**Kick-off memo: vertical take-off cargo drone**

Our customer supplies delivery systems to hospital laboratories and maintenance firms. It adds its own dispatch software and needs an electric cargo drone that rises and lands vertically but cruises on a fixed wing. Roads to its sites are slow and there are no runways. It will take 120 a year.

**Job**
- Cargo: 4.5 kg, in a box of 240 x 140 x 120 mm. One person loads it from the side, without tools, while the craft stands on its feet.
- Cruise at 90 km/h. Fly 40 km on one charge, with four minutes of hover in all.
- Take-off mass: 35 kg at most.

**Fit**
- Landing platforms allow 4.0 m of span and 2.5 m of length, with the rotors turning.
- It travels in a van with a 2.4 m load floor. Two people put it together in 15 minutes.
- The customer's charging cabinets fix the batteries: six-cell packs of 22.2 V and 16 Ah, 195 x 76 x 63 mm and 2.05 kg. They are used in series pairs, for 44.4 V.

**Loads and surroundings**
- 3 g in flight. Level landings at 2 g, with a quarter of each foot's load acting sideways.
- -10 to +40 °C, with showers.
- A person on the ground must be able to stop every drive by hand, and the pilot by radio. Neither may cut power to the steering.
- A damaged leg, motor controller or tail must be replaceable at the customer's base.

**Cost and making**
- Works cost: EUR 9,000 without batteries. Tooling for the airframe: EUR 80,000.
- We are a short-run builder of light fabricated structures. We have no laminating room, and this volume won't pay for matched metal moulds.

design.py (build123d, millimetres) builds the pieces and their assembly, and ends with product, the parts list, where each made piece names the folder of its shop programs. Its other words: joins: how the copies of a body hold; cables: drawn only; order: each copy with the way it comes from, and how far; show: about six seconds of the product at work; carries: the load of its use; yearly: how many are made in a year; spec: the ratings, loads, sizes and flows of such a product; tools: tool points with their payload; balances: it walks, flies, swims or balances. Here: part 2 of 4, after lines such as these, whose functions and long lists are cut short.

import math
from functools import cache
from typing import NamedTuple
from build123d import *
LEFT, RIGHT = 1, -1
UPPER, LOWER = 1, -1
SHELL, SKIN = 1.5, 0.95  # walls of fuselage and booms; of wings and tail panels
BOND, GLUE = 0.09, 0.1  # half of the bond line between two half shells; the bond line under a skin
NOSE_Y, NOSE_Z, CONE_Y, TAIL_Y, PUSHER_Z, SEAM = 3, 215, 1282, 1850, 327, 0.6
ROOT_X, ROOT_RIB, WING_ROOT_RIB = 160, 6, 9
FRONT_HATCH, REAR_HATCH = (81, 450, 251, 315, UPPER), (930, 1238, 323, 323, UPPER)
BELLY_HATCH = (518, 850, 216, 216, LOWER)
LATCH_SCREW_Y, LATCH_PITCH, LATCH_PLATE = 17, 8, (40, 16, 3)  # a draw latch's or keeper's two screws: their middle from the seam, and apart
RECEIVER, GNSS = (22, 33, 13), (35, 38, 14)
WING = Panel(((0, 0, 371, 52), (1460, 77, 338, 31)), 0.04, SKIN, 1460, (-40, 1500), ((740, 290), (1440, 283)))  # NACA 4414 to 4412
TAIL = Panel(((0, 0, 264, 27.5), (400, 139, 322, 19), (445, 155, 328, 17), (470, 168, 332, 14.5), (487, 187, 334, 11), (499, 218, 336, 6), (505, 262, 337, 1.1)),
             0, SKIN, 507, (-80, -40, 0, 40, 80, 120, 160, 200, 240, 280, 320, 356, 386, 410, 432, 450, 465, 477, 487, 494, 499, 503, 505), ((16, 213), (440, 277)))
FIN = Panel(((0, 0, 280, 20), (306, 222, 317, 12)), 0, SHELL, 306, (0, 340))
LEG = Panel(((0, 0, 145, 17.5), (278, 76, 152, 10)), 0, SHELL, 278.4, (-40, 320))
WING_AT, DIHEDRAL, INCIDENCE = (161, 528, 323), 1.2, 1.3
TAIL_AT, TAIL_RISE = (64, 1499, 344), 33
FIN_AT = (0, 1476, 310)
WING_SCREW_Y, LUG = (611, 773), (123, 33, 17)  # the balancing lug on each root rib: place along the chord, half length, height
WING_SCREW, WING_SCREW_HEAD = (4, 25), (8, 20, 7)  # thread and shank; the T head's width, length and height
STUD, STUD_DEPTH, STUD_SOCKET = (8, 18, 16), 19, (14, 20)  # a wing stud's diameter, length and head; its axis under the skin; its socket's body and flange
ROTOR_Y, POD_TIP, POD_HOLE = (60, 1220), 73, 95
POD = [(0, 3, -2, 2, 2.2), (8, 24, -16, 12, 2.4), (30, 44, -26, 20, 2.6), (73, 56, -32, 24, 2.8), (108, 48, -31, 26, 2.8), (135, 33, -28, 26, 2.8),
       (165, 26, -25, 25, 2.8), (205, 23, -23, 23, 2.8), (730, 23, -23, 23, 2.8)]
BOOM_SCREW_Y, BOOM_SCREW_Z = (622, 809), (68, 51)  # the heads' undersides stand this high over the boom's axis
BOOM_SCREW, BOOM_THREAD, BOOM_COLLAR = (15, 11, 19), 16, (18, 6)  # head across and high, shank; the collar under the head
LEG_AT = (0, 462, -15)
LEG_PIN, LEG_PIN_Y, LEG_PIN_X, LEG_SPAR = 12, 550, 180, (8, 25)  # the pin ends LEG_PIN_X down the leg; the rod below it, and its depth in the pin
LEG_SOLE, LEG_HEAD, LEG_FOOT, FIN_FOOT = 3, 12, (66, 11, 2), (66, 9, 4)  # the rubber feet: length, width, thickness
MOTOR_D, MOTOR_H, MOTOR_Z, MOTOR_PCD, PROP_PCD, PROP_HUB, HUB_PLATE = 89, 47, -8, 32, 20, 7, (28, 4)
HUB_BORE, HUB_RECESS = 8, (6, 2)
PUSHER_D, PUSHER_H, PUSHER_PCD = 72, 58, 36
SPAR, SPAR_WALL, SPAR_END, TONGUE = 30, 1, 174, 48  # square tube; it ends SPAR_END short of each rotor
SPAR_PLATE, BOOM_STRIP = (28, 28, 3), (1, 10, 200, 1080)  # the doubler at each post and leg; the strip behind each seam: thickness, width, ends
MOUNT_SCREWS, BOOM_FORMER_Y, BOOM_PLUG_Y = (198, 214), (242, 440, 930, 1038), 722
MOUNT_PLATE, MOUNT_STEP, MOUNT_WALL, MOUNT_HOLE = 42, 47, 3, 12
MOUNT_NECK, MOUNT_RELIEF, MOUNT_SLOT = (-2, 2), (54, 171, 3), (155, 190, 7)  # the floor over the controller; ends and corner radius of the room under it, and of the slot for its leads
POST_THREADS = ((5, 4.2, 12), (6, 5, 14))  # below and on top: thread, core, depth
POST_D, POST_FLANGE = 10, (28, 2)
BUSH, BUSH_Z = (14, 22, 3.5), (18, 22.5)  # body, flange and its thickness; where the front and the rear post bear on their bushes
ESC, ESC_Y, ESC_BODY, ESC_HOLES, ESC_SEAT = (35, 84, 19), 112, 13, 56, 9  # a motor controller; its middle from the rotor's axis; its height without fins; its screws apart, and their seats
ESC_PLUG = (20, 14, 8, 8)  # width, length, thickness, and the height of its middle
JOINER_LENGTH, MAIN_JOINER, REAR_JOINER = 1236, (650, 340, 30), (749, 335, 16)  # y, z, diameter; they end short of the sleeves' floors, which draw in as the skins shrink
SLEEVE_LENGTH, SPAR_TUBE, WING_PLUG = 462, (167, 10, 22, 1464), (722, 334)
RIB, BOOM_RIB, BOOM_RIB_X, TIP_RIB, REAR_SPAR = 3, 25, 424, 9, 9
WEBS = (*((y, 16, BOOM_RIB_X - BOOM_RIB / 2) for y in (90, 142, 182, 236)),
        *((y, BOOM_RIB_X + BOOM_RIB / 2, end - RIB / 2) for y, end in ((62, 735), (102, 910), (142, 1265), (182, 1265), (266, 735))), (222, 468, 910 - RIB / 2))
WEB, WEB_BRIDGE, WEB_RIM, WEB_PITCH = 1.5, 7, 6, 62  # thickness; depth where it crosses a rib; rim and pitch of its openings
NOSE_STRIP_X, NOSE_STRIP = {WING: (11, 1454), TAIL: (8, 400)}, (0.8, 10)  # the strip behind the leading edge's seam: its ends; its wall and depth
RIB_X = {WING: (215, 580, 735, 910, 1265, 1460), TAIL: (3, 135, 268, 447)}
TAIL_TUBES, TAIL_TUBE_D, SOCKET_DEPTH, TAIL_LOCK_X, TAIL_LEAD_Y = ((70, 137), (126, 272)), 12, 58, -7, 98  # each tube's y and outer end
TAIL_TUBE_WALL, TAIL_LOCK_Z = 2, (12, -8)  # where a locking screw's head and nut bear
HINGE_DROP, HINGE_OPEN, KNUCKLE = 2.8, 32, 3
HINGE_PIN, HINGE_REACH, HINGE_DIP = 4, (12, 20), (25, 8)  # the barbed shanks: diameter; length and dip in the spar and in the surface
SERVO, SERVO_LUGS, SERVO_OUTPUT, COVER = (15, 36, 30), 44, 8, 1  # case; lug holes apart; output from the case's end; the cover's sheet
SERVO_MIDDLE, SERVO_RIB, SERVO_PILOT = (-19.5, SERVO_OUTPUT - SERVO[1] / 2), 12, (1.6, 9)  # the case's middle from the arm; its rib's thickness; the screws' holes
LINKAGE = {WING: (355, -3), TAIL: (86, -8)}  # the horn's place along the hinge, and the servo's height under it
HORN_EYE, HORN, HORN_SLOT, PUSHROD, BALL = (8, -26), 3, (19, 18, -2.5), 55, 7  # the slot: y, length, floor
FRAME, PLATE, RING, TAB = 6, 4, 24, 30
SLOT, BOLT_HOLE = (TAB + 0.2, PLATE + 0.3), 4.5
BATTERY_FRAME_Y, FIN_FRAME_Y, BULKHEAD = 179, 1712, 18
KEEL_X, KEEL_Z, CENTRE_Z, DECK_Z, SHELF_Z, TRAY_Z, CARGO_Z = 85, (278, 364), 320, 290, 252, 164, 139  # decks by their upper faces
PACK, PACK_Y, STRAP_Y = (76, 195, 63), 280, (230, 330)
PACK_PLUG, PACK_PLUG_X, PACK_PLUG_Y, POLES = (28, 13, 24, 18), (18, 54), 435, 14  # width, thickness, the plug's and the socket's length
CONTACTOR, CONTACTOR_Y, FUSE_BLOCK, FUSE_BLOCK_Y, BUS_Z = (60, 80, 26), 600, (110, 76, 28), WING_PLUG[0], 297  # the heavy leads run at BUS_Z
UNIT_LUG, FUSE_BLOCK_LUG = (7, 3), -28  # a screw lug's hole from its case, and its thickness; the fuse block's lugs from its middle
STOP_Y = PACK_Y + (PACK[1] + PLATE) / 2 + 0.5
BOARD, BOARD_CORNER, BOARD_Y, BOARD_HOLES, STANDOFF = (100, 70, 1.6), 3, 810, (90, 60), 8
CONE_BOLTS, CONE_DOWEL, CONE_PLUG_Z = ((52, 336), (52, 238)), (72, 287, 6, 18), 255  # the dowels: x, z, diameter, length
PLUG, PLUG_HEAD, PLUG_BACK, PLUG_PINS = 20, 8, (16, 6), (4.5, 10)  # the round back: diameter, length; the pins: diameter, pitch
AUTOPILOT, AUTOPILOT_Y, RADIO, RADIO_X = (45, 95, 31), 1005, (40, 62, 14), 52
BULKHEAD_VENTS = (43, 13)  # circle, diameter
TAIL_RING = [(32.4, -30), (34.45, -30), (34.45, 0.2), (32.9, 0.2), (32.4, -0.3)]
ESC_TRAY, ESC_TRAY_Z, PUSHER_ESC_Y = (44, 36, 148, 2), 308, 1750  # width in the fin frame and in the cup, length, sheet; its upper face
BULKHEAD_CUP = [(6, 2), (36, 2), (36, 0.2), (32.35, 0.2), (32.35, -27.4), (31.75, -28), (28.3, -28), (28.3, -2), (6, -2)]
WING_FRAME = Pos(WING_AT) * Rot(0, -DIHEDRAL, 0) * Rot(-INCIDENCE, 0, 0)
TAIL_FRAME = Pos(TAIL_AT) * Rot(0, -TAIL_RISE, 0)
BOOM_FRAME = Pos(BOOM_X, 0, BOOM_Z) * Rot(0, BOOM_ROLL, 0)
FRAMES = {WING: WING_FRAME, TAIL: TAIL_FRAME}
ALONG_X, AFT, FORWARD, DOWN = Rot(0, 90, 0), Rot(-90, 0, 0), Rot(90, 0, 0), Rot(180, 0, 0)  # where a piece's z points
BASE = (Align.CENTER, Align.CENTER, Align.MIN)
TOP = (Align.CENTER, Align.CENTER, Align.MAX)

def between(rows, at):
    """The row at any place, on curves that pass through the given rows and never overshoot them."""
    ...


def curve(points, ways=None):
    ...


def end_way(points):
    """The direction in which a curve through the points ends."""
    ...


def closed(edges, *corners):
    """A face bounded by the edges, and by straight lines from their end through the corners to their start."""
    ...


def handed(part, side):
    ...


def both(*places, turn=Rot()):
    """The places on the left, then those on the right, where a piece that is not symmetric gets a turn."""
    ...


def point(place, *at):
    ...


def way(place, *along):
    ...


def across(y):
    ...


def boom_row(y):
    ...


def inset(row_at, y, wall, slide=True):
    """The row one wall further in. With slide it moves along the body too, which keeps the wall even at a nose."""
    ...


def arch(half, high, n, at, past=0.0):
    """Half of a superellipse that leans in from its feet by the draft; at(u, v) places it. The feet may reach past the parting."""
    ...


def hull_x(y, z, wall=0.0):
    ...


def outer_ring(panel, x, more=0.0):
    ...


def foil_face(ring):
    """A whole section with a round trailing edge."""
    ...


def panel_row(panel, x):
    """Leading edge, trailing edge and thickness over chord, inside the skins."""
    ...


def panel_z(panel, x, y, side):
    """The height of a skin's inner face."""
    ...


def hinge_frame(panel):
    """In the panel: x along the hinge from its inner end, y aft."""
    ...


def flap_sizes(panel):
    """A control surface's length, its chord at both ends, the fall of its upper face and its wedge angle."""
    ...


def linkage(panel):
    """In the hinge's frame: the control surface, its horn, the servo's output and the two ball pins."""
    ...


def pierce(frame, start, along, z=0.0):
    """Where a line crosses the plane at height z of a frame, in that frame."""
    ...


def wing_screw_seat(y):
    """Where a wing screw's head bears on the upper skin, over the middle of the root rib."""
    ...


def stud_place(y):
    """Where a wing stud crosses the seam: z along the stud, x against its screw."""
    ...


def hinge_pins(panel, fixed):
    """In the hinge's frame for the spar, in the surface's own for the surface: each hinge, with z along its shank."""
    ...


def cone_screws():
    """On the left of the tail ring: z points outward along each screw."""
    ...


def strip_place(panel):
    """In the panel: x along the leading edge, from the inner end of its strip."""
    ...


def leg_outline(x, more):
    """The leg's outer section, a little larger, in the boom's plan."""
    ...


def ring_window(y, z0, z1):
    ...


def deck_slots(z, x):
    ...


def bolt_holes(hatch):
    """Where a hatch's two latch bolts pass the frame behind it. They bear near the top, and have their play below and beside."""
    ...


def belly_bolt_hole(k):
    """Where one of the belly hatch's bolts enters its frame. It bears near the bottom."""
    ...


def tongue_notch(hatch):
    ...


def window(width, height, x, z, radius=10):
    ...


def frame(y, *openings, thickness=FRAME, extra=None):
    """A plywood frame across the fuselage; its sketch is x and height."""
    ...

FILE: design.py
def wing_frame(y, *openings):
    slots = [Pos(side * KEEL_X, sum(KEEL_Z) / 2) * Face.make_rect(*SLOT[::-1]) for side in (LEFT, RIGHT)]
    return frame(y, ring_window(y, 0, KEEL_Z[0] - 8), *slots, *openings)


def make_front_wing_frame():
    return wing_frame(BELLY_HATCH[0], window(136, 72, 0, 320), belly_bolt_hole(0))


def make_rear_wing_frame():
    return wing_frame(REAR_HATCH[0], window(130, 56, 0, 328), tongue_notch(REAR_HATCH), *deck_slots(DECK_Z, 40))


def make_belly_frame():
    """The belly hatch's rear edge bears on it."""
    return frame(BELLY_HATCH[1], ring_window(BELLY_HATCH[1], 0, 400), window(400, 200, 0, KEEL_Z[0] + 84), belly_bolt_hole(1))


def make_rear_hatch_frame():
    return frame(REAR_HATCH[1], window(124, 52, 0, 324), window(124, 58, 0, 246, 14), *deck_slots(DECK_Z, 40), *bolt_holes(REAR_HATCH))


def make_joint_frame(face):
    """One of the two frames that meet at the tail cone's seam: -1 the fuselage's, 1 the cone's with its T-nuts and dowels."""
    holes = [Pos(side * x, z) * Face(Wire.make_circle(2.25 if face < 0 else 2.8)) for x, z in CONE_BOLTS for side in (LEFT, RIGHT)]
    holes += [Pos(side * CONE_DOWEL[0], CONE_DOWEL[1]) * Face(Wire.make_circle(CONE_DOWEL[2] / 2 + (0.15 if face < 0 else 0.05))) for side in (LEFT, RIGHT)]
    return frame(CONE_Y + face * FRAME / 2, window(PLUG + 0.2, PLUG + 0.2, 0, CONE_PLUG_Z, 0.5), window(64, 66, 0, 322, 24), *holes)


def make_fin_frame():
    """Reaches down the fin to its foot. Its window holds the controller's tray, and leads the air from the slots through the controller's fins."""
    rows = [(min(panel_z(FIN, x, FIN_FRAME_Y - FIN_AT[1] + face * FRAME / 2, UPPER) for face in (-1, 1)) - GLUE, FIN_AT[2] - x) for x in (*range(10, 300, 20), FIN.length - FRAME - 0.1)]
    post = Face(Wire.make_polygon(rows + [(-x, z) for x, z in reversed(rows)]))
    return frame(FIN_FRAME_Y, window(ESC[0] + 3, 33, 0, ESC_TRAY_Z + 10, 3), window(ESC_TRAY[0] + 0.3, ESC_TRAY[3] + 0.3, 0, ESC_TRAY_Z - ESC_TRAY[3] / 2, 0.2), extra=post)


def tail_sockets(y):
    """The floors of the two holes in the bulkhead that stands y behind the tail panels' noses."""
    return [across(TAIL_AT[1] + y).inverse() * place for place in both(TAIL_FRAME * Pos(-SOCKET_DEPTH - 0.5, y, 0) * ALONG_X)]


def make_tail_bulkhead(y):
    """Takes one tube of each tail panel."""
    with BuildPart() as bulkhead:
        add(frame(TAIL_AT[1] + y, window(200, 100, 0, 247), window(22, 22, 0, 346, 10.9), thickness=BULKHEAD))
        with Locations(*tail_sockets(y)):
            Cylinder(TAIL_TUBE_D / 2 + 0.1, 70, align=BASE, mode=Mode.SUBTRACT)
    return bulkhead.part


def make_keel():
    """Ties the joiner sleeves to the two wing frames."""
    y0, y1, z = BELLY_HATCH[0] + FRAME / 2, REAR_HATCH[0] - FRAME / 2, sum(KEEL_Z) / 2
    with BuildPart() as keel:
        with BuildSketch(Plane.YZ):
            with Locations(((y0 + y1) / 2, z)):
                Rectangle(y1 - y0 - 0.1, KEEL_Z[1] - KEEL_Z[0])
                Rectangle(y1 - y0 + 2 * FRAME, TAB)
            for y, height, d in (MAIN_JOINER, REAR_JOINER):
                with Locations((y, height)):
                    Circle(d / 2 + 1.1, mode=Mode.SUBTRACT)
            with Locations((WING_PLUG[0], BUS_Z + 3)):
                SlotOverall(44, 20, mode=Mode.SUBTRACT)  # the wing's leads
            with Locations(((y0 + y1) / 2, z - 2)), GridLocations(y1 - y0 - 110, 44, 2, 2):
                SlotOverall(76, 20, mode=Mode.SUBTRACT)
            with Locations((y0 + 80, CENTRE_Z - FRAME / 2), (y1 - 80, CENTRE_Z - FRAME / 2)):
                Rectangle(SLOT[0], FRAME + 0.3, mode=Mode.SUBTRACT)
        extrude(amount=PLATE / 2, both=True)
    return keel.part


def unit_screws():
    """In plan: the two screws of the contactor, then those of the fuse block."""
    return [*((side * (CONTACTOR[0] / 2 + UNIT_LUG[0]), CONTACTOR_Y) for side in (LEFT, RIGHT)), *((side * (FUSE_BLOCK[0] / 2 + UNIT_LUG[0]), FUSE_BLOCK_Y + FUSE_BLOCK_LUG) for side in (LEFT, RIGHT))]


def make_centre_deck():
    """Contactor, fuse block and power board hang under it, where they are reached through the belly hatch."""
    y0, y1 = BELLY_HATCH[0] + FRAME / 2, REAR_HATCH[0] - FRAME / 2
    with BuildPart() as deck:
        with BuildSketch():
            with Locations((0, (y0 + y1) / 2)):
                Rectangle(2 * KEEL_X - PLATE - 0.1, y1 - y0 - 0.2)
            with Locations((0, y0 + 80), (0, y1 - 80)):
                Rectangle(2 * KEEL_X + PLATE, TAB)
            add([window(130, 54, 0, y0 + 37), window(130, 58, 0, CONTACTOR_Y + 46), window(130, 54, 0, FUSE_BLOCK_Y + 14), window(70, 56, 0, BOARD_Y), window(130, 62, 0, y1 - 42)], mode=Mode.SUBTRACT)
            with Locations((0, BOARD_Y)), GridLocations(*BOARD_HOLES, 2, 2):
                Circle(1.7, mode=Mode.SUBTRACT)
            with Locations(*unit_screws()):
                Circle(2.8, mode=Mode.SUBTRACT)
        extrude(amount=-FRAME)
    return deck.part


def deck(y0, y1, width, tab_x, *openings):
    """A plywood floor with two tabs into the frame at each end."""
    with BuildPart() as plate:
        with BuildSketch():
            with Locations((0, (y0 + y1) / 2)):
                Rectangle(width, y1 - y0 - FRAME - 0.1)
                with GridLocations(2 * tab_x, 0, 2, 1):
                    Rectangle(TAB, y1 - y0 + FRAME)
            add(list(openings), mode=Mode.SUBTRACT)
        extrude(amount=-PLATE)
    return plate.part


def make_avionics_deck():
    """A hand with a driver passes its window to the tail cone's lower bolts."""
    return deck(*REAR_HATCH[:2], 150, 40, window(116, 150, 0, REAR_HATCH[1] - 90, 16))


def make_socket_shelf():
    """Holds the four battery sockets, just inside the front hatch."""
    y = FRONT_HATCH[1]
    with BuildPart() as shelf:
        with BuildSketch() as outline:
            with Locations((0, y - FRAME / 2 - 0.05)):
                Rectangle(160, 26, align=(Align.CENTER, Align.MAX))
            fillet(outline.vertices().group_by(Axis.Y)[0], 5)
            with Locations((0, y - 1)), GridLocations(90, 0, 2, 1):
                Rectangle(TAB, FRAME + 2)
            with Locations(*[(side * x, PACK_PLUG_Y) for x in PACK_PLUG_X for side in (LEFT, RIGHT)]):
                Rectangle(PACK_PLUG[0] + 0.2, PACK_PLUG[1] + 0.2, mode=Mode.SUBTRACT)
        extrude(amount=-PLATE)
    return shelf.part


def make_battery_tray():
    slots = [window(4, 27, side * (PACK[0] + 1), y, 1.5) for y in STRAP_Y for side in (LEFT, RIGHT)]
    slots += [Pos(side * 45, STOP_Y) * Face.make_rect(*SLOT) for side in (LEFT, RIGHT)]
    return deck(BATTERY_FRAME_Y, FRONT_HATCH[1], 170, 45, *slots, *[window(40, 140, side * PACK[0] / 2, PACK_Y) for side in (LEFT, RIGHT)])


def make_battery_stop():
    with BuildPart() as stop:
        with BuildSketch() as outline:
            Rectangle(2 * PACK[0], 24, align=(Align.CENTER, Align.MIN))
            fillet(outline.vertices().group_by(Axis.Y)[-1], 8)
            with GridLocations(90, 0, 2, 1):
                Rectangle(TAB, 2 * PLATE)
        extrude(amount=PLATE / 2, both=True)
    return stop.part


def make_cargo_floor():
    """Lies in the belly hatch; the cargo is strapped through its slots."""
    y0, y1 = BELLY_HATCH[0] + 18, BELLY_HATCH[1] - 26
    edge = [(hull_x(y, CARGO_Z - PLATE, SHELL + 2 * GLUE), y) for y in (y0 + (y1 - y0) * k / 8 for k in range(9))]
    with BuildPart() as floor:
        with BuildSketch():
            with BuildLine():
                Spline(edge)
                Spline([(-x, y) for x, y in edge])
                for x, y in (edge[0], edge[-1]):
                    Line((-x, y), (x, y))
            make_face()
            with Locations((0, MAIN_JOINER[0] + 20)):
                with GridLocations(150, 140, 2, 2):
                    SlotOverall(28, 4, 90, mode=Mode.SUBTRACT)
                with GridLocations(0, 80, 1, 3):
                    SlotOverall(100, 44, mode=Mode.SUBTRACT)
        extrude(amount=-PLATE)
    return floor.part


def panel_tubes(panel):
    """The tubes in a panel, in the product: a point on each, its direction, its diameter and the x where it ends in the panel."""
    if panel is TAIL:
        return [(point(TAIL_FRAME, 0, y, 0), way(TAIL_FRAME, 1, 0, 0), TAIL_TUBE_D, end) for y, end in TAIL_TUBES]
    sleeves = [(Vector(0, y, z), Vector(1, 0, 0), d + 2, SLEEVE_LENGTH) for y, z, d in (MAIN_JOINER, REAR_JOINER)]
    return sleeves + [(point(WING_FRAME, 0, *SPAR_TUBE[:2]), way(WING_FRAME, 1, 0, 0), SPAR_TUBE[2], SPAR_TUBE[3])]


def in_rib(place, start, along):
    """Where a line crosses a rib, in its sketch."""
    return tuple(pierce(place * Location(Plane.YZ), start, along))[:2]


def rib_outline(panel, place, thickness):
    """A rib inside both skins, from the nose to the rear spar or to where it gets too thin."""
    corners = lambda y: [point(place, face * thickness / 2, y, 0) for face in (-1, 1)]
    height = lambda y, side: side * (min(side * (panel_z(panel, p.X, p.Y, side) - p.Z) for p in corners(y)) - GLUE)
    behind = lambda y: min(p.Y - panel_row(panel, p.X)[0] - 0.6 for p in corners(y))
    nose = 0
    for _ in range(5):
        nose -= behind(nose)
    end = nose + 30
    while height(end + 1, UPPER) - height(end + 1, LOWER) > 3.5:
        end += 1
    if panel.hinge and panel.hinge[0][0] < place.position.X < panel.hinge[1][0]:
        ahead = lambda y: max(point(hinge_frame(panel).inverse(), *p).Y for p in corners(y)) + KNUCKLE / 2 + REAR_SPAR + 0.1
        for _ in range(3):
            end -= ahead(end)
    ys = [nose + (end - nose) * (1 - math.cos(k * math.pi / 24)) for k in range(1, 13)]
    top, under = ([(nose, -place.position.Z), *[(y, height(y, side)) for y in ys]] for side in (UPPER, LOWER))
    rise = Vector(0, (top[1][1] - under[1][1]) / 2)
    return closed([curve(under[::-1], [-end_way(under), rise]), curve(top, [rise, end_way(top)])])


def rib(panel, place, thickness, *openings, lightened=(), drilled=False):
    """A plywood rib with the holes for the panel's tubes, unless these are drilled, the notches for its webs and nose strip, and the lightening holes that fit."""
    world, x = FRAMES[panel] * place, place.position.X
    holes = []
    for start, along, d, end in panel_tubes(panel):
        if x < end and not drilled:
            slant = math.radians(along.get_angle(way(world, 1, 0, 0)))
            holes.append((in_rib(world, start, along), d / math.cos(slant) + thickness * math.tan(slant) + 0.15))
    for y in lightened:
        top, under = (panel_z(panel, x, y, side) for side in (UPPER, LOWER))
        d = min(round(top - under - 12), 24)
        if d >= 8 and all(abs(y - at[0]) > (d + other) / 2 + 5 for at, other in holes):
            holes.append(((y, (top + under) / 2), d))
    notches = [Pos(y - place.position.Y, panel_z(panel, x, y, UPPER)) * Face.make_rect(0.75 * thickness, 2 * WEB_BRIDGE + 1) for y, x0, x1 in WEBS if panel is WING and x0 < x < x1]
    if NOSE_STRIP_X[panel][0] < x < NOSE_STRIP_X[panel][1]:
        in_strip = strip_place(panel).inverse() * place
        nose = max((NOSE_STRIP[1] + 0.4 - point(in_strip, face * thickness / 2, 0, 0).Y) / way(in_strip, 0, 1, 0).Y for face in (-1, 1))
        notches.append(Pos(nose - 20, 0) * Face.make_rect(40, 80))
    with BuildPart() as plate:
        with BuildSketch(Plane.YZ):
            add(rib_outline(panel, place, thickness))
            for at, d in holes:
                with Locations(at):
                    Circle(d / 2, mode=Mode.SUBTRACT)
            for opening in (*openings, *notches):
                add(opening, mode=Mode.SUBTRACT)
        extrude(amount=thickness / 2, both=True)
    return plate.part


def make_web(k):
    """Stands between the wing's skins, slotted from below over the ribs that it crosses. Its sketch is the wing's x and z."""
    y, x0, x1 = WEBS[k]
    x0, x1 = x0 + GLUE, x1 - GLUE
    edge = lambda x, side: side * (min(side * panel_z(WING, x, y + face * WEB / 2, side) for face in (-1, 1)) - GLUE)
    servo_rib = pierce(across(y), servo_rib_place(WING).position, way(servo_rib_place(WING), 0, 1, 0)).X
    ribs = sorted((x, thickness) for x, thickness in (*((x, RIB) for x in RIB_X[WING]), (servo_rib, SERVO_RIB)) if x0 < x < x1)
    stops = [x0, *(x + face * thickness / 2 for x, thickness in ribs for face in (-1, 1)), x1]
    with BuildPart() as web:
        with BuildSketch():
            with BuildLine():
                for side in (UPPER, LOWER):
                    Spline([(x, edge(x, side)) for n in range(7) for x in [x0 + (x1 - x0) * n / 6]])
                for x in (x0, x1):
                    Line((x, edge(x, LOWER)), (x, edge(x, UPPER)))
            make_face()
            for x, thickness in ribs:
                with Locations((x, edge(x, UPPER) - WEB_BRIDGE)):
                    Rectangle(thickness + 0.3, 60, align=(Align.CENTER, Align.MAX), mode=Mode.SUBTRACT)
            for start, end in zip(stops[::2], stops[1::2]):
                count = round((end - start) / WEB_PITCH)
                pitch = (end - start - WEB_RIM) / count
                for x in (start + WEB_RIM / 2 + pitch * (n + 0.5) for n in range(count)):
                    top, under = edge(x, UPPER), edge(x, LOWER)
                    with Locations((x, (top + under) / 2)):
                        SlotOverall(pitch - WEB_RIM, round(top - under) - 2 * WEB_RIM, mode=Mode.SUBTRACT)
        extrude(amount=WEB / 2, both=True)
    return web.part


def root_place(face):
    """The two upright ribs that meet at the wing's seam: -1 the fuselage's, 1 the wing's."""
    return Pos(ROOT_X + face * (ROOT_RIB if face < 0 else WING_ROOT_RIB) / 2, *WING_AT[1:]) * Rot(-INCIDENCE, 0, 0)


def plug_window():
    return window(PLUG + 0.2, PLUG + 0.2, *in_rib(root_place(1), (0, *WING_PLUG), (1, 0, 0)), 0.5)


def stud_holes(d):
    return [Pos(in_rib(root_place(1), stud_place(y).position, (1, 0, 0))) * Face(Wire.make_circle(d / 2 + 0.05)) for y in WING_SCREW_Y]


def make_root_rib():
    """Closes the fuselage's fairing. The craft is balanced on its lug."""
    y, half, high = LUG
    back = lambda y: panel_z(WING, 0, y, UPPER)
    with BuildPart() as plate:
        with BuildSketch(Plane.YZ) as sketch:
            add(Plane.YZ.to_local_coords(foil_face(outer_ring(WING, 0))))
            Polygon((y - half, back(y - half) - 1), (y + half, back(y + half) - 1), (y, back(y) + high + 2), align=None)
            fillet(sketch.vertices().sort_by(Axis.Y)[-1], 9)
            with Locations((y, back(y) + high / 2)):
                Circle(2.25, mode=Mode.SUBTRACT)
            for start, along, d, _ in panel_tubes(WING)[:2]:
                with Locations(in_rib(root_place(-1), start, along)):
                    Circle(d / 2 + 0.1, mode=Mode.SUBTRACT)
            add([plug_window(), *stud_holes(STUD[0])], mode=Mode.SUBTRACT)
        extrude(amount=ROOT_RIB / 2, both=True)
    return plate.part


def wing_screw_holes():
    return [root_place(1).inverse() * wing_screw_seat(y) for y in WING_SCREW_Y]


def make_wing_root_rib():
    with BuildPart() as plate:
        add(rib(WING, WING_FRAME.inverse() * root_place(1), WING_ROOT_RIB, plug_window(), *stud_holes(STUD_SOCKET[0]), lightened=(28, 58, 272, 298)))
        with Locations(*wing_screw_holes()):
            Cylinder(WING_SCREW[0] / 2 + 0.1, STUD_DEPTH, align=TOP, mode=Mode.SUBTRACT)
    return plate.part


def lead_hole(panel, x):
    y, d = (WING_PLUG[0] - WING_AT[1], 20 if x < BOOM_RIB_X else 8) if panel is WING else (TAIL_LEAD_Y, 9.2)
    return Pos(y, sum(panel_z(panel, x, y, side) for side in (UPPER, LOWER)) / 2) * Face(Wire.make_circle(d / 2))


def make_rib(panel, k):
    """The wing's last rib is thicker: the skins of wing and tip meet on it."""
    x = RIB_X[panel][k]
    leads = [lead_hole(panel, x)] if x < panel.hinge[0][0] + LINKAGE[panel][0] else []
    _, lead, trail, _ = between(panel.rows, x)
    lightened = ((40, 70, 260), (82, 122, 244), (82, 122, 244), (82, 122, 244), (104, 228), (120, 228))[k] if panel is WING else [lead + share * (trail - lead) for share in (0.5, 0.62) if 0 < k < 3]
    return rib(panel, Pos(x, 0, 0), TIP_RIB if x == WING.length else RIB, *leads, lightened=lightened)


def servo_place(panel):
    """In the panel: the servo's output, in the middle of its arm."""
    return hinge_frame(panel) * Pos(linkage(panel)[2])


def servo_rib_place(panel):
    at, along = point(servo_place(panel), SERVO_MIDDLE[0], 0, 0), way(hinge_frame(panel), 1, 0, 0)
    return Pos(at.X, at.Y, 0) * Rot(0, 0, math.degrees(math.atan2(along.Y, along.X)))


def servo_pilots(panel):
    """Where the servo's two lugs bear, in its rib."""
    return [(0, SERVO_MIDDLE[1] + side * SERVO_LUGS / 2, point(servo_place(panel), SERVO_MIDDLE[0], 0, 1.02).Z) for side in (-1, 1)]


def servo_rib_bores(panel):
    """The tail's servo rib stands askew to its tubes, so their holes are drilled."""
    place = servo_rib_place(panel)
    return [Pos(0, *in_rib(place, (0, y, 0), (1, 0, 0))) * Rot(0, 0, -place.orientation.Z) * ALONG_X for y, _ in TAIL_TUBES if panel is TAIL]


def make_servo_rib(panel, side=LEFT):
    """The servo goes into its stepped notch from below, and is screwed up against the steps."""
    pilots, (d, depth) = servo_pilots(panel), SERVO_PILOT
    notches = [Pos(SERVO_MIDDLE[1], pilots[0][2] + top - 20) * Face.make_rect(length, 40) for length, top in ((SERVO[1] + 0.5, SERVO[0] / 2 - 0.7), (SERVO_LUGS + 7, 0))]
    with BuildPart() as block:
        add(rib(panel, servo_rib_place(panel), SERVO_RIB, *notches, drilled=panel is TAIL))
        for bore in servo_rib_bores(panel):
            with Locations(bore):
                Cylinder(TAIL_TUBE_D / 2 + 0.05, 60, mode=Mode.SUBTRACT)
        with Locations(*pilots):
            Cylinder(d / 2, depth, align=BASE, mode=Mode.SUBTRACT)
    return handed(block.part, side)


def boom_in_rib():
    return (WING_FRAME * Pos(BOOM_RIB_X, 0, 0)).inverse() * BOOM_FRAME


def bush_ends(k):
    """Over the boom's axis: the underside of a bush's flange, and its top."""
    return BUSH_Z[k], BOOM_SCREW_Z[k] - BOOM_COLLAR[1]


def boom_rib_blank():
    leads = point(boom_in_rib(), 0, BOOM_PLUG_Y, SPAR / 2 + 2 * PLUG_HEAD + PLUG_BACK[1] + 7.5)
    return rib(WING, Pos(BOOM_RIB_X, 0, 0), BOOM_RIB, window(PLUG_BACK[0] + 1, 15, leads.Y, leads.Z, 4), lightened=(60,))


def make_boom_rib(side):
    """The wing's hard point. Each bush's flange and each collar lies in a spot face; the boom's socket sits against a step, with its back in a bore."""
    step = SPAR / 2 + 2 * PLUG_HEAD + 0.05
    with BuildPart() as block:
        add(boom_rib_blank())
        with Locations(boom_in_rib()):
            for k, y in enumerate(BOOM_SCREW_Y):
                foot, top = bush_ends(k)
                with Locations((0, y, foot + BUSH[2])):
                    Cylinder(BUSH[0] / 2, 80, align=BASE, mode=Mode.SUBTRACT)
                    Cylinder(BUSH[1] / 2 + 0.25, 10, align=TOP, mode=Mode.SUBTRACT)
                with Locations((0, y, top)):
                    Cylinder(BOOM_COLLAR[0] / 2 + 0.1, 10, align=BASE, mode=Mode.SUBTRACT)
            with Locations((0, BOOM_PLUG_Y, step)):
                Box(60, PLUG + 0.2, 20, align=TOP, mode=Mode.SUBTRACT)
                Cylinder(PLUG_BACK[0] / 2 + 0.1, PLUG_BACK[1] + 3, align=BASE, mode=Mode.SUBTRACT)
    return handed(block.part, side)


def make_rear_spar(panel, side):
    """Closes the panel ahead of its control surface, and is drilled for the hinges. It lies in the hinge's frame."""
    hinge, edges = hinge_frame(panel), []
    xs = [-2.5 + (flap_sizes(panel)[0] + 5) * k / 4 for k in range(5)]
    for skin in (UPPER, LOWER):
        faces = [[point(hinge, x, -KNUCKLE / 2 - back, 0) for back in (0, REAR_SPAR)] for x in xs]
        edges.append([(x, skin * (min(skin * (panel_z(panel, p.X, p.Y, skin) - p.Z) for p in pair) - GLUE)) for x, pair in zip(xs, faces)])
    with BuildPart() as spar:
        with BuildSketch(Plane.XZ.offset(KNUCKLE / 2)):
            Polygon(*edges[1], *reversed(edges[0]), align=None)
        extrude(amount=REAR_SPAR)
        with Locations(*hinge_pins(panel, True)):
            Cylinder(HINGE_PIN / 2 + 0.05, 2 * REAR_SPAR, align=BASE, mode=Mode.SUBTRACT)
    return handed(spar.part, side)


def make_fin_sole():
    with BuildPart() as sole:
        with BuildSketch(Plane.YZ):
            add(rib_outline(FIN, Pos(FIN.length - FRAME / 2, 0, 0), FRAME))
        extrude(amount=FRAME / 2, both=True)
    return sole.part


def make_leg_rib(toward):
    """The leg's head ahead of its pin (-1), or the rib behind it (1): the pin fills the room between the skins."""
    with BuildPart() as plate:
        with BuildSketch(Plane.YZ):
            add(rib_outline(LEG, Pos(LEG_HEAD / 2, 0, 0), LEG_HEAD))
            with Locations((LEG_PIN_Y - LEG_AT[1], 0)):
                Circle(LEG_PIN / 2 + 0.05, mode=Mode.SUBTRACT)
                with Locations((toward * (LEG_PIN / 4 - 100), 0)):
                    Rectangle(200, 40, mode=Mode.SUBTRACT)
        extrude(amount=LEG_HEAD / 2, both=True)
    return plate.part


def leg_spar_length():
    return round(LEG.length + LEG_SOLE - LEG_PIN_X + LEG_SPAR[1] - 0.5)


def make_leg_spar():
    """A rod that carries on from the leg's pin into its sole."""
    with BuildPart() as rod:
        Cylinder(LEG_SPAR[0] / 2, leg_spar_length(), align=TOP)
    return rod.part


def make_leg_sole():
    with BuildPart() as sole:
        extrude(leg_outline(LEG.length, 1), LEG_SOLE, dir=(0, 0, -1))
        with Locations((0, LEG_PIN_Y)):
            Hole(LEG_SPAR[0] / 2 + 0.05)
    return sole.part


def make_boom_former():
    _, w, _, top, n = inset(boom_row, BOOM_FORMER_Y[0], SHELL + GLUE)
    with BuildPart() as former:
        with BuildSketch():
            add(closed([arch(w, top, n, lambda u, v, side=side: (side * u, side * v, 0)) for side in (UPPER, LOWER)]))
            RectangleRounded(SPAR + 0.2, SPAR + 0.2, 1, mode=Mode.SUBTRACT)
            with GridLocations(2 * boom_strip_x() + 4, 0, 2, 1):
                Rectangle(BOOM_STRIP[0] + 4.1, BOOM_STRIP[1] + 0.2, mode=Mode.SUBTRACT)
        extrude(amount=PLATE / 2, both=True)
    return former.part


def boom_strip_x():
    return POD[-1][1] - SHELL - 0.35 - BOOM_STRIP[0] / 2


def make_boom_strip():
    """Both skins of a boom lap it at their seam."""
    thickness, width, y0, y1 = BOOM_STRIP
    with BuildPart() as strip:
        with BuildSketch():
            RectangleRounded(width, y1 - y0, 2)
        extrude(amount=thickness / 2, both=True)
    return strip.part


# ---------------------------------------------------------------- small sheet pieces

def make_foot(length, width, thickness):
    with BuildPart() as foot:
        with BuildSketch():
            SlotOverall(length, width, 90)
        extrude(amount=-thickness)
    return foot.part


def make_autopilot_pad():
    with BuildPart() as pad:
        with BuildSketch():
            RectangleRounded(*AUTOPILOT[:2], 4)
        extrude(amount=5)
    return pad.part


def make_tongue():
    """Hooks a hatch's front edge under the fuselage's skin."""
    with BuildPart() as tongue:
        with BuildSketch():
            with Locations((0, 5)):
                RectangleRounded(14, 26, 3)
        extrude(amount=-1.5)
    return tongue.part


def make_servo_cover():
    """Shuts the aileron servo's window but for the arm's slot."""
    with BuildPart() as cover:
        with BuildSketch():
            RectangleRounded(SERVO[2] + 26, SERVO[1] + 34, 5)
            with Locations((SERVO[2] / 2 - 1, 8)):
                SlotOverall(38, 6, 90, mode=Mode.SUBTRACT)
        extrude(amount=COVER / 2, both=True)
    return cover.part

def make_horn():
    (y, z), (middle, length, floor) = HORN_EYE, HORN_SLOT
    front, rear = middle - length / 2 + 2, middle + length / 2 - 2
    with BuildPart() as horn:
        with BuildSketch(Plane.YZ):
            Polygon((front, floor - GLUE), (front, -12), (y - 3.5, z + 2.5), (y + 3.5, z - 2.5), (rear, -11), (rear, floor - GLUE), align=None)
            with Locations(HORN_EYE):
                Circle(4.5)
                Circle(1.5, mode=Mode.SUBTRACT)  # M3
        extrude(amount=HORN / 2, both=True)
    return horn.part


def make_spar_plate():
    """Spreads a post's or leg's load over the spar's side walls."""
    with BuildPart() as plate:
        with BuildSketch():
            RectangleRounded(*SPAR_PLATE[:2], 4)
            Circle(2.6, mode=Mode.SUBTRACT)
        extrude(amount=SPAR_PLATE[2])
    return plate.part


def make_latch_plate():
    """Bonded inside the skin behind a draw latch or keeper, whose screws it takes."""
    with BuildPart() as plate:
        with BuildSketch():
            RectangleRounded(*LATCH_PLATE[:2], 6)
            with GridLocations(0, LATCH_PITCH, 1, 2):
                Circle(1.5, mode=Mode.SUBTRACT)  # M3
        extrude(amount=-LATCH_PLATE[2])
    return plate.part


def esc_tray_sizes():
    """From the tray's upper face and the cup's floor: the height of its ears' holes and of their tops, and the y of the controller's middle."""
    holes = PUSHER_Z - PUSHER_PCD / 2 / math.sqrt(2) - ESC_TRAY_Z
    return holes, holes + 5, PUSHER_ESC_Y - TAIL_Y - BULKHEAD_CUP[-1][1]


def esc_tray_flat(ears):
    """The tray in plan, with its ears reaching on to that y."""
    (front, rear, length, _), (_, _, middle) = ESC_TRAY, esc_tray_sizes()
    with BuildSketch() as flat:
        half = [(front / 2 - 3, -length), (front / 2, 6 - length), (front / 2, -50), (rear / 2, -40), (rear / 2, ears), (7, ears), (7, -12)]
        Polygon(*half, *[(-x, y) for x, y in reversed(half)], align=None)
        fillet(flat.vertices().filter_by_position(Axis.Y, -13, -11), 3)
        with Locations((0, middle)), GridLocations(0, ESC_HOLES, 1, 2):
            Circle(1.7, mode=Mode.SUBTRACT)
    return flat.sketch


def make_esc_tray():
    """Carries the pusher's controller in the cooling air and leads its heat to the bulkhead. Its ears lie under the motor's lower screws."""
    sheet, (holes, top, _) = ESC_TRAY[3], esc_tray_sizes()
    with BuildPart() as tray:
        with BuildSketch(Plane.YZ) as side:
            Polygon((-ESC_TRAY[2], -sheet), (0, -sheet), (0, top), (-sheet, top), (-sheet, 0), (-ESC_TRAY[2], 0), align=None)
            for corner, radius in (((0, -sheet), 2 * sheet), ((-sheet, 0), sheet)):
                fillet(side.vertices().sort_by_distance(corner)[0], radius)
        extrude(amount=ESC_TRAY[0] / 2, both=True)
        extrude(esc_tray_flat(1), 20, dir=(0, 0, 1), both=True, mode=Mode.INTERSECT)
        with Locations(*[(side * PUSHER_PCD / 2 / math.sqrt(2), 0, holes) for side in (LEFT, RIGHT)]):
            Cylinder(2.25, 3 * sheet, rotation=(90, 0, 0), mode=Mode.SUBTRACT)
    return tray.part


def make_power_board():
    with BuildPart() as board:
        with BuildSketch():
            RectangleRounded(*BOARD[:2], BOARD_CORNER)
            with GridLocations(*BOARD_HOLES, 2, 2):
                Circle(1.6, mode=Mode.SUBTRACT)
        extrude(amount=BOARD[2])
    return board.part


# ---------------------------------------------------------------- machined pieces

def spar_holes():
    """The boom spar's holes: y, the wall, the diameter."""
    holes = [(y + toward * d, LOWER, 4.5) for y, toward in zip(ROTOR_Y, (1, -1)) for d in MOUNT_SCREWS]
    holes += [hole for y in BOOM_SCREW_Y for hole in ((y, LOWER, 5.2), (y, UPPER, POST_D))]
    return holes + [(LEG_PIN_Y, LOWER, LEG_PIN + 0.1), (LEG_PIN_Y, UPPER, 5.2), (BOOM_PLUG_Y, UPPER, PLUG_BACK[0] + 0.5)]


def make_boom_spar():
    with BuildPart() as spar:
        with BuildSketch(Plane.XZ.offset(-ROTOR_Y[0] - SPAR_END)):
            RectangleRounded(SPAR, SPAR, SPAR_WALL)
            Rectangle(SPAR - 2 * SPAR_WALL, SPAR - 2 * SPAR_WALL, mode=Mode.SUBTRACT)
        extrude(amount=ROTOR_Y[0] - ROTOR_Y[1] + 2 * SPAR_END)
        for y, side, d in spar_holes():
            with Locations((0, y, side * SPAR / 2)):
                Cylinder(d / 2, 6, mode=Mode.SUBTRACT)
    return spar.part


def make_motor_mount():
    """A plate under the motor, a neck under which the controller is screwed, and a channel that plugs into the spar up to a shoulder."""
    half = SPAR / 2 - SPAR_WALL - 0.1
    with BuildPart() as mount:
        with BuildSketch(Plane.XY.offset(-half)) as plan:
            Circle(MOUNT_PLATE / 2)
            Rectangle(2 * half, SPAR_END + TONGUE, align=(Align.CENTER, Align.MIN))
            fillet(plan.vertices().filter_by_position(Axis.Y, 1, MOUNT_STEP), 8)
            chamfer(plan.vertices().group_by(Axis.Y)[-1], 1)
        extrude(amount=half + SPAR / 2)
        with Locations((0, SPAR_END, half)):
            Box(60, 100, 30, align=(Align.CENTER, Align.MIN, Align.MIN), mode=Mode.SUBTRACT)
        with Locations((0, MOUNT_STEP, MOTOR_Z)):
            Box(60, 100, 30, align=(Align.CENTER, Align.MAX, Align.MIN), mode=Mode.SUBTRACT)
        with Locations((0, 0, MOUNT_NECK[1])):
            Box(2 * (half - MOUNT_WALL), 500, 30, align=BASE, mode=Mode.SUBTRACT)
        for floor, end in ((MOTOR_Z, 300), (-half, MOUNT_SLOT[1])):
            with BuildSketch(Plane.XY.offset(floor)), Locations((0, MOUNT_SLOT[0])):
                RectangleRounded(2 * (half - MOUNT_WALL), end - MOUNT_SLOT[0], MOUNT_SLOT[2], align=(Align.CENTER, Align.MIN))
            extrude(amount=SPAR, mode=Mode.SUBTRACT)
        with BuildSketch(Plane.YZ), Locations((MOUNT_RELIEF[0], MOUNT_NECK[0])):
            RectangleRounded(MOUNT_RELIEF[1] - MOUNT_RELIEF[0], 40, MOUNT_RELIEF[2], align=(Align.MIN, Align.MAX))
        extrude(amount=30, both=True, mode=Mode.SUBTRACT)
        with Locations((0, ESC_Y, MOUNT_NECK[1])), GridLocations(0, ESC_HOLES, 1, 2):
            Hole(1.5)  # M3
        with Locations((0, 0, MOTOR_Z)):
            Hole(MOUNT_HOLE / 2)
            with PolarLocations(MOTOR_PCD / 2, 4, 45):
                Hole(2.25)
            with Locations(*[(0, y) for y in MOUNT_SCREWS]):
                Hole(2)  # M4
    return mount.part


def turned(*outline):
    """A piece of that half section, radius and height, about z."""
    with BuildPart() as piece:
        with BuildSketch(Plane.XZ):
            Polygon(*outline, align=None)
        revolve(axis=Axis.Z)
    return piece.part


def post_outline(k):
    (seat, top), r, foot, flange = bush_ends(k), POST_D / 2 - 0.05, SPAR_WALL - SPAR / 2, SPAR / 2 + POST_FLANGE[1]
    return [(r - 0.3, foot), (r, foot + 0.3), (r, SPAR / 2 + GLUE), (POST_FLANGE[0] / 2, SPAR / 2 + GLUE), (POST_FLANGE[0] / 2, flange),
            (BUSH[1] / 2, flange), (BUSH[1] / 2, seat), (r, seat), (r, top - 1.8), (r - 0.8, top - 1)]


def make_boom_post(k):
    """Stands through the spar, with its flange bonded on top. Its screw draws its shoulder against the wing's bush: M6 on top, M5 below."""
    outline = post_outline(k)
    with BuildPart() as post:
        add(turned((0, outline[0][1]), *outline, (0, outline[-1][1])))
        for place, hole in zip((Pos(0, 0, outline[0][1]) * DOWN, Pos(0, 0, outline[-1][1])), POST_THREADS):
            add(place * tapped(*hole), mode=Mode.SUBTRACT)
    return post.part


def pin_outline():
    r, top, foot = LEG_PIN / 2, SPAR / 2 - SPAR_WALL, LEG_AT[2] - LEG_PIN_X
    return [(r - 0.8, foot), (r, foot + 0.8), (r, top - 0.5), (r - 0.5, top)]


def make_leg_pin():
    """Carries the leg's side load into both walls of the spar, where one M5 screw holds it up."""
    outline = pin_outline()
    with BuildPart() as pin:
        add(turned((0, outline[0][1]), *outline, (0, outline[-1][1])))
        add(Pos(0, 0, outline[-1][1]) * tapped(*POST_THREADS[0]), mode=Mode.SUBTRACT)
        with Locations((0, 0, outline[0][1])):
            Cylinder(LEG_SPAR[0] / 2 + 0.05, LEG_SPAR[1], align=BASE, mode=Mode.SUBTRACT)
    return pin.part


def tapped(d, core, depth):
    """A blind threaded hole down from z = 0, drilled 3 deeper."""
    return turned((0, 0), (d / 2, 0), (d / 2, -depth), (core / 2, -depth), (core / 2, -depth - 3), (0, -depth - 3 - 0.3 * core))


def tube(d, bore, length):
    return turned((bore / 2, 0), (d / 2, 0), (d / 2, length), (bore / 2, length))


def flanged(d, length, flange, thickness):
    """The outside of a bush or stud from its small end at z = 0 down to the back of its flange."""
    return [(d / 2 - 0.5, 0), (d / 2, -0.5), (d / 2, -length), (flange / 2, -length), (flange / 2, -length - thickness)]


def bush_outline(k):
    foot, top = bush_ends(k)
    return flanged(BUSH[0] - 0.1, top - foot - BUSH[2], *BUSH[1:])


def make_boom_bush(k):
    """Reaches through the boom rib from the post's shoulder to the collar, so that the screw clamps metal on metal. Its flange takes the lift."""
    outline, r = bush_outline(k), POST_D / 2 + 0.05
    return turned((r, 0), *outline, (r + 0.8, outline[-1][1]), (r, outline[-1][1] + 0.8))


def collar_outline():
    r, high = BOOM_COLLAR[0] / 2, BOOM_COLLAR[1]
    return [(r - 1, 0), (r, -1), (r, -high)]


def make_boom_collar():
    """The seat of a boom screw's head. It hangs the boom on the rib."""
    return turned((3.2, 0), *collar_outline(), (3.2, -BOOM_COLLAR[1]))


def stud_outline():
    return flanged(STUD[0] - 0.05, STUD[1], STUD[2], 2)


def stud_hole_z():
    return ROOT_RIB + WING_ROOT_RIB / 2 - STUD[1]


def make_wing_stud():
    """Its head lies behind the fuselage's root rib, and its end in the wing's socket, where the wing screw crosses it."""
    with BuildPart() as stud:
        add(turned((0, 0), *stud_outline(), (0, stud_outline()[-1][1])))
        with Locations((0, 0, stud_hole_z())):
            Cylinder(WING_SCREW[0] / 2, 2 * STUD[0], rotation=(0, 90, 0), mode=Mode.SUBTRACT)  # M4
    return stud.part


def socket_outline():
    return flanged(STUD_SOCKET[0], WING_ROOT_RIB - 0.2, STUD_SOCKET[1], 2)


def make_stud_socket():
    """Its flange lies behind the wing's root rib."""
    outline, r = socket_outline(), STUD[0] / 2 + 0.05
    with BuildPart() as socket:
        add(turned((r, -0.6), (r + 0.6, 0), *outline, (r, outline[-1][1])))
        with Locations((0, 0, 0.2 - WING_ROOT_RIB / 2)):
            Cylinder(WING_SCREW[0] / 2 + 0.1, 2 * STUD_SOCKET[0], rotation=(0, 90, 0), mode=Mode.SUBTRACT)
    return socket.part


def screw_outline():
    d, high, length = BOOM_SCREW
    return [(2.3, -length), (3, 0.7 - length), (3, 0), (d / 2, 0), (d / 2, high - 0.6), (d / 2 - 0.6, high)]


def make_boom_screw():
    """An M6 capstan screw, turned by a pin through its head."""
    d, high, length = BOOM_SCREW
    with BuildPart() as screw:
        add(turned((0, -length), *screw_outline(), (0, high)))
        with Locations((0, 0, high / 2)):
            Cylinder(2, d, rotation=(90, 0, 0), mode=Mode.SUBTRACT)
    return screw.part


def make_tail_tube(k):
    with BuildPart() as stub:
        add(tube(TAIL_TUBE_D, TAIL_TUBE_D - 2 * TAIL_TUBE_WALL, SOCKET_DEPTH + TAIL_TUBES[k][1]))
        with Locations((0, 0, SOCKET_DEPTH + TAIL_LOCK_X)):
            Cylinder(1.6, TAIL_TUBE_D + 2, rotation=(0, 90, 0), mode=Mode.SUBTRACT)  # for the locking screw
    return stub.part


def make_hub_plate():
    d, high = HUB_PLATE
    with BuildPart() as plate:
        add(turned((HUB_BORE / 2, 0), (d / 2, 0), (d / 2, high - 0.5), (d / 2 - 0.5, high), (HUB_BORE / 2, high)))
        with Locations((0, 0, high)), PolarLocations(PROP_PCD / 2, 4, 45):
            CounterBoreHole(1.7, HUB_RECESS[0] / 2, HUB_RECESS[1])
    return plate.part


def make_pusher_bulkhead():
    """A cup that fits the tail ring up to its shoulder. z points aft from the skin's edge."""
    with BuildPart() as cup:
        add(turned(*BULKHEAD_CUP))
        with Locations((0, 0, 2)):
            with PolarLocations(PUSHER_PCD / 2, 4, 45):
                Hole(2.25)
            with PolarLocations(BULKHEAD_VENTS[0] / 2, 4):
                Hole(BULKHEAD_VENTS[1] / 2)  # wires and cooling air
        with Locations(*ring_holes()):
            Cylinder(2, 20, mode=Mode.SUBTRACT)  # M4
    return cup.part


def ring_holes():
    return [PUSHER.inverse() * place for place in both(*cone_screws())]


def make_tail_ring():
    """Bonded into the end of the tail cone, it takes the pusher's loads into the skins."""
    with BuildPart() as ring:
        add(turned(*TAIL_RING))
        with Locations(*ring_holes()):
            Cylinder(2.1, 20, mode=Mode.SUBTRACT)
    return ring.part


# ---------------------------------------------------------------- bought pieces

@cache
def make_screw(standard, d, length):
    """ISO 4762 cap screws, ISO 7380 button heads and pan-head tapping screws."""
    head, high, key = {("ISO4762", 3): (5.5, 3, 2.5), ("ISO4762", 4): (7, 4, 3), ("ISO4762", 5): (8.5, 5, 4), ("ISO7380", 3): (5.7, 1.65, 2),
                       ("ISO7380", 4): (7.6, 2.2, 2.5), ("ISO7380", 5): (9.5, 2.75, 3), ("TAPPING", 2.2): (4.2, 1.8, 1.3)}[standard, d]
    crown = (0.46 * head, 0.9 * high) if standard == "ISO4762" else (0.3 * head, 0.25 * high)
    with BuildPart() as screw:
        add(turned((0, high), (crown[0], high), (head / 2, crown[1]), (head / 2, 0), (d / 2, 0), (d / 2, 0.12 * d - length), (0.38 * d, -length), (0, -length)))
        with BuildSketch(Plane.XY.offset(high)):
            RegularPolygon(key / 2, 6, major_radius=False)
        extrude(amount=-0.55 * high, mode=Mode.SUBTRACT)
    return screw.part


def make_hexagon(flats, bore, high):
    with BuildPart() as nut:
        with BuildSketch():
            RegularPolygon(flats / 2, 6, major_radius=False)
            Circle(bore / 2, mode=Mode.SUBTRACT)
        extrude(amount=high)
    return nut.part


def make_hexagon_screw():
    """ISO 4017 M5 x 12."""
    with BuildPart() as screw:
        add(make_hexagon(8, 4, 3.5))
        add(turned((0, 3.5), (2.5, 3.5), (2.5, -11.4), (1.9, -12), (0, -12)))
    return screw.part


def make_lock_nut(d):
    """ISO 10511, with a nylon ring."""
    flats, high, whole = {3: (5.5, 2.4, 4), 8: (13, 6.8, 9.2)}[d]
    with BuildPart() as nut:
        add(make_hexagon(flats, d, high))
        add(turned((d / 2, high), (0.47 * flats, high), (0.4 * flats, whole), (d / 2, whole)))
    return nut.part


def make_sleeve(joiner, length, shut=False):
    """A joiner slides in it; in the wing its far end is shut."""
    r = joiner[2] / 2 + 1
    end = [(0, length), (0, length - 3), (r - 0.92, length - 3)] if shut else [(r - 0.92, length)]
    return turned((r - 0.92, 0), (r, 0), (r, length), *end)


def make_t_nut():
    return turned((2, -5), (2.8, -5), (2.8, 0), (7.5, 0), (7.5, 1), (2, 1))


def make_case(width, length, high, radius=2, edge=1):
    """The outside of a cased unit."""
    with BuildPart() as case:
        with BuildSketch():
            RectangleRounded(width, length, radius)
        extrude(amount=high)
        chamfer(case.faces().sort_by(Axis.Z)[-1].edges(), edge)
    return case.part


def make_pack():
    """Its balance socket lies in its rear face."""
    with BuildPart() as pack:
        add(make_case(*PACK, 4, 2))
        with Locations((0, PACK[1] / 2, PACK[2] - 8)):
            Box(18, 14, 5, mode=Mode.SUBTRACT)
    return pack.part


def make_pack_connector(male):
    """Half of a keyed battery connector, which mates at z = 0: the plug above, the socket with its flange below."""
    width, thickness, plug, socket = PACK_PLUG
    with BuildPart() as half:
        with BuildSketch():
            RectangleRounded(width, thickness, 2)
        extrude(amount=plug if male else -socket)
        if not male:
            Box(width + 6, thickness, 2, align=TOP)
        with GridLocations(POLES, 0, 2, 1):
            Cylinder(3.51 if male else 3.5, 12 if male else 13, align=TOP, mode=Mode.ADD if male else Mode.SUBTRACT)
        with Locations((0, 3.5)):
            Box(4 if male else 4.3, 3 if male else 3.3, 8 if male else 9, align=TOP, mode=Mode.ADD if male else Mode.SUBTRACT)  # the key, with the signal contacts
    return half.part


def make_unit(size, lug_y=0):
    """A cased unit with a screw lug on each side."""
    reach, thickness = UNIT_LUG
    with BuildPart() as unit:
        add(make_case(*size, 4, 2))
        with BuildSketch(), Locations((0, lug_y)):
            SlotCenterToCenter(size[0] + 2 * reach, 12)
            with GridLocations(size[0] + 2 * reach, 0, 2, 1):
                Circle(2.25, mode=Mode.SUBTRACT)
        extrude(amount=thickness)
    return unit.part


def esc_sockets():
    """On a controller's two ends, with z pointing out: the socket for the phases, then that for supply and throttle."""
    return [Rot(0, 0, turn) * Pos(0, -ESC[1] / 2, ESC_PLUG[3]) * FORWARD for turn in (0, 180)]


def make_controller():
    """A finned case with two screw holes and a keyed socket in each end."""
    with BuildPart() as case:
        add(make_case(*ESC[:2], ESC_BODY, 5, 0.5))
        with GridLocations(4.5, 0, 7, 1):
            Box(1.5, ESC[1] - 8, ESC[2], align=BASE)
        with Locations((0, 0, ESC[2])), GridLocations(0, ESC_HOLES, 1, 2):
            CounterBoreHole(1.7, 3.25, ESC[2] - ESC_SEAT)
        with Locations(*esc_sockets()), GridLocations(6, 0, 3, 1):
            Cylinder(2, 8, align=TOP, mode=Mode.SUBTRACT)
    return case.part


def make_controller_plug():
    with BuildPart() as plug:
        with BuildSketch() as outline:
            Rectangle(ESC_PLUG[0], ESC_PLUG[2])
            chamfer(outline.vertices().group_by(Axis.X)[0], 2)  # the key
        extrude(amount=ESC_PLUG[1])
        with GridLocations(6, 0, 3, 1):
            Cylinder(2.01, 7, align=TOP)
    return plug.part


def make_wing_screw():
    (d, length), (width, bar, high) = WING_SCREW, WING_SCREW_HEAD
    with BuildPart() as screw:
        add(turned((0, -length), (d / 2 - 0.5, -length), (d / 2, 0.5 - length), (d / 2, 0), (width / 2 - 0.3, 0), (width / 2 - 0.3, high / 2), (0, high / 2)))
        with BuildSketch(Plane.XY.offset(high / 2)):
            SlotOverall(bar, width, 90)
        extrude(amount=high / 2)
        fillet(screw.faces().sort_by(Axis.Z)[-1].edges(), 1)
    return screw.part


def make_dowel():
    """ISO 2338."""
    r, length = CONE_DOWEL[2] / 2, CONE_DOWEL[3]
    return turned((0, 0), (r - 0.6, 0), (r, 0.6), (r, length - 0.6), (r - 0.6, length), (0, length))


def make_receiver():
    """It comes with a strip of mounting tape along each side."""
    with BuildPart() as receiver:
        add(make_case(*RECEIVER))
        Box(RECEIVER[0] / 3, RECEIVER[1], 1.6, mode=Mode.SUBTRACT)
    return receiver.part


def make_stator(d, base, stack, teeth, pcd):
    """An outrunner's base, bearing tube with two ball bearings, and wound stack."""
    top = stack[1] + 4
    with BuildPart() as stator:
        add(turned((6.05, 0), (d / 2 - 1.5, 0), (d / 2 - 1.5, base), (pcd / 2 + 5, base), (pcd / 2 + 5, 10), (14, 10), (14, top), (6.05, top),
                   (6.05, top - 6), (11, top - 6), (11, 6), (6.05, 6)))
        with BuildSketch(Plane.XY.offset(stack[0])):
            Circle(d / 2 - 17)
            with PolarLocations(d / 2 - 11.5, teeth):
                Rectangle(13, 5.2)
            Circle(13, mode=Mode.SUBTRACT)
        extrude(amount=stack[1] - stack[0])
        with PolarLocations(pcd / 2, 4, 45):
            Cylinder(2, 10, align=BASE, mode=Mode.SUBTRACT)  # M4
    return stator.part


def make_pusher_stator():
    """Its base is open: air from the tail cone passes it to the windings, and leaves by the windows in its rim and in the can."""
    with BuildPart() as stator:
        add(make_stator(PUSHER_D, 9, (14, 44), 12, PUSHER_PCD))
        with PolarLocations(BULKHEAD_VENTS[0] / 2, 4):
            Cylinder(BULKHEAD_VENTS[1] / 2, 10, align=BASE, mode=Mode.SUBTRACT)
        with Locations((0, 0, 5)), PolarLocations(PUSHER_D / 2, 12):
            Box(20, 10, 4, mode=Mode.SUBTRACT)
    return stator.part


def make_magnet_ring():
    return turned((MOTOR_D / 2 - 2, 6), (MOTOR_D / 2, 6), (MOTOR_D / 2, 33), (MOTOR_D / 2 - 4.4, 33), (MOTOR_D / 2 - 4.4, 12), (MOTOR_D / 2 - 2, 12))


def make_motor_cap():
    """The lift motor's grooved cap with its shaft, propeller seat and pilot."""
    r = MOTOR_D / 2
    grooves = [p for z in (35, 37.5) for p in ((r, z), (r - 0.8, z), (r - 0.8, z + 1), (r, z + 1))]
    with BuildPart() as cap:
        add(turned((0, 1), (6, 1), (6, 36), (r - 4, 36), (r - 4, 33), (r, 33), *grooves, (r, 40), (r - 2, 41.5), (17, 43), (15, MOTOR_H), (4.95, MOTOR_H), (4.95, MOTOR_H + 4), (0, MOTOR_H + 4)))
        with Locations((0, 0, MOTOR_H)), PolarLocations(PROP_PCD / 2, 4, 45):
            Hole(1.5, 7)  # M3
    return cap.part


def make_pusher_rotor():
    """The pusher's can, shaft and propeller adapter with its M8 stud. It takes a propeller of about 20 x 12 in, which is fitted for flight only."""
    r = PUSHER_D / 2
    with BuildPart() as rotor:
        add(turned((0, 1), (6, 1), (6, 50), (r - 4.4, 50), (r - 4.4, 11), (r, 11), (r, 48), (r - 9, PUSHER_H), (11, PUSHER_H), (11, 66), (15, 66), (15, 72),
                   (8, 72), (8, 80), (4, 80), (4, 112), (0, 112)))
        with Locations((0, 0, PUSHER_H)), PolarLocations(21, 8):
            Hole(4, 10)
    return rotor.part


def make_servo():
    """A wing servo with flat lugs; x along its output, which lies at the origin with the arm."""
    thick, length, high = SERVO
    with BuildPart() as case:
        with Locations(SERVO_MIDDLE):
            Box(high, length, thick)
            Box(10, SERVO_LUGS + 6, 2)
            with GridLocations(0, SERVO_LUGS, 1, 2):
                Hole(1.2)
        Cylinder(3.05, 20, rotation=(0, 90, 0), mode=Mode.SUBTRACT)
    return case.part


def make_servo_arm():
    """The servo's output with its clamped arm, which hangs along -z."""
    reach = math.hypot(*HORN_EYE)
    with BuildPart() as arm:
        with BuildSketch(Plane.YZ):
            Circle(5.5)
            Polygon((-5.5, 0), (-4, -reach), (4, -reach), (5.5, 0), align=None)
            with Locations((0, -reach)):
                Circle(4)
                Circle(1.5, mode=Mode.SUBTRACT)  # M3
        extrude(amount=HORN / 2, both=True)
        Cylinder(3, 9.9, rotation=(0, -90, 0), align=BASE)
    return arm.part


def make_link_ball():
    with BuildPart() as ball:
        Sphere(BALL / 2 - 0.3)
        Cylinder(2.3, BALL)
        Hole(1.55)
    return ball.part
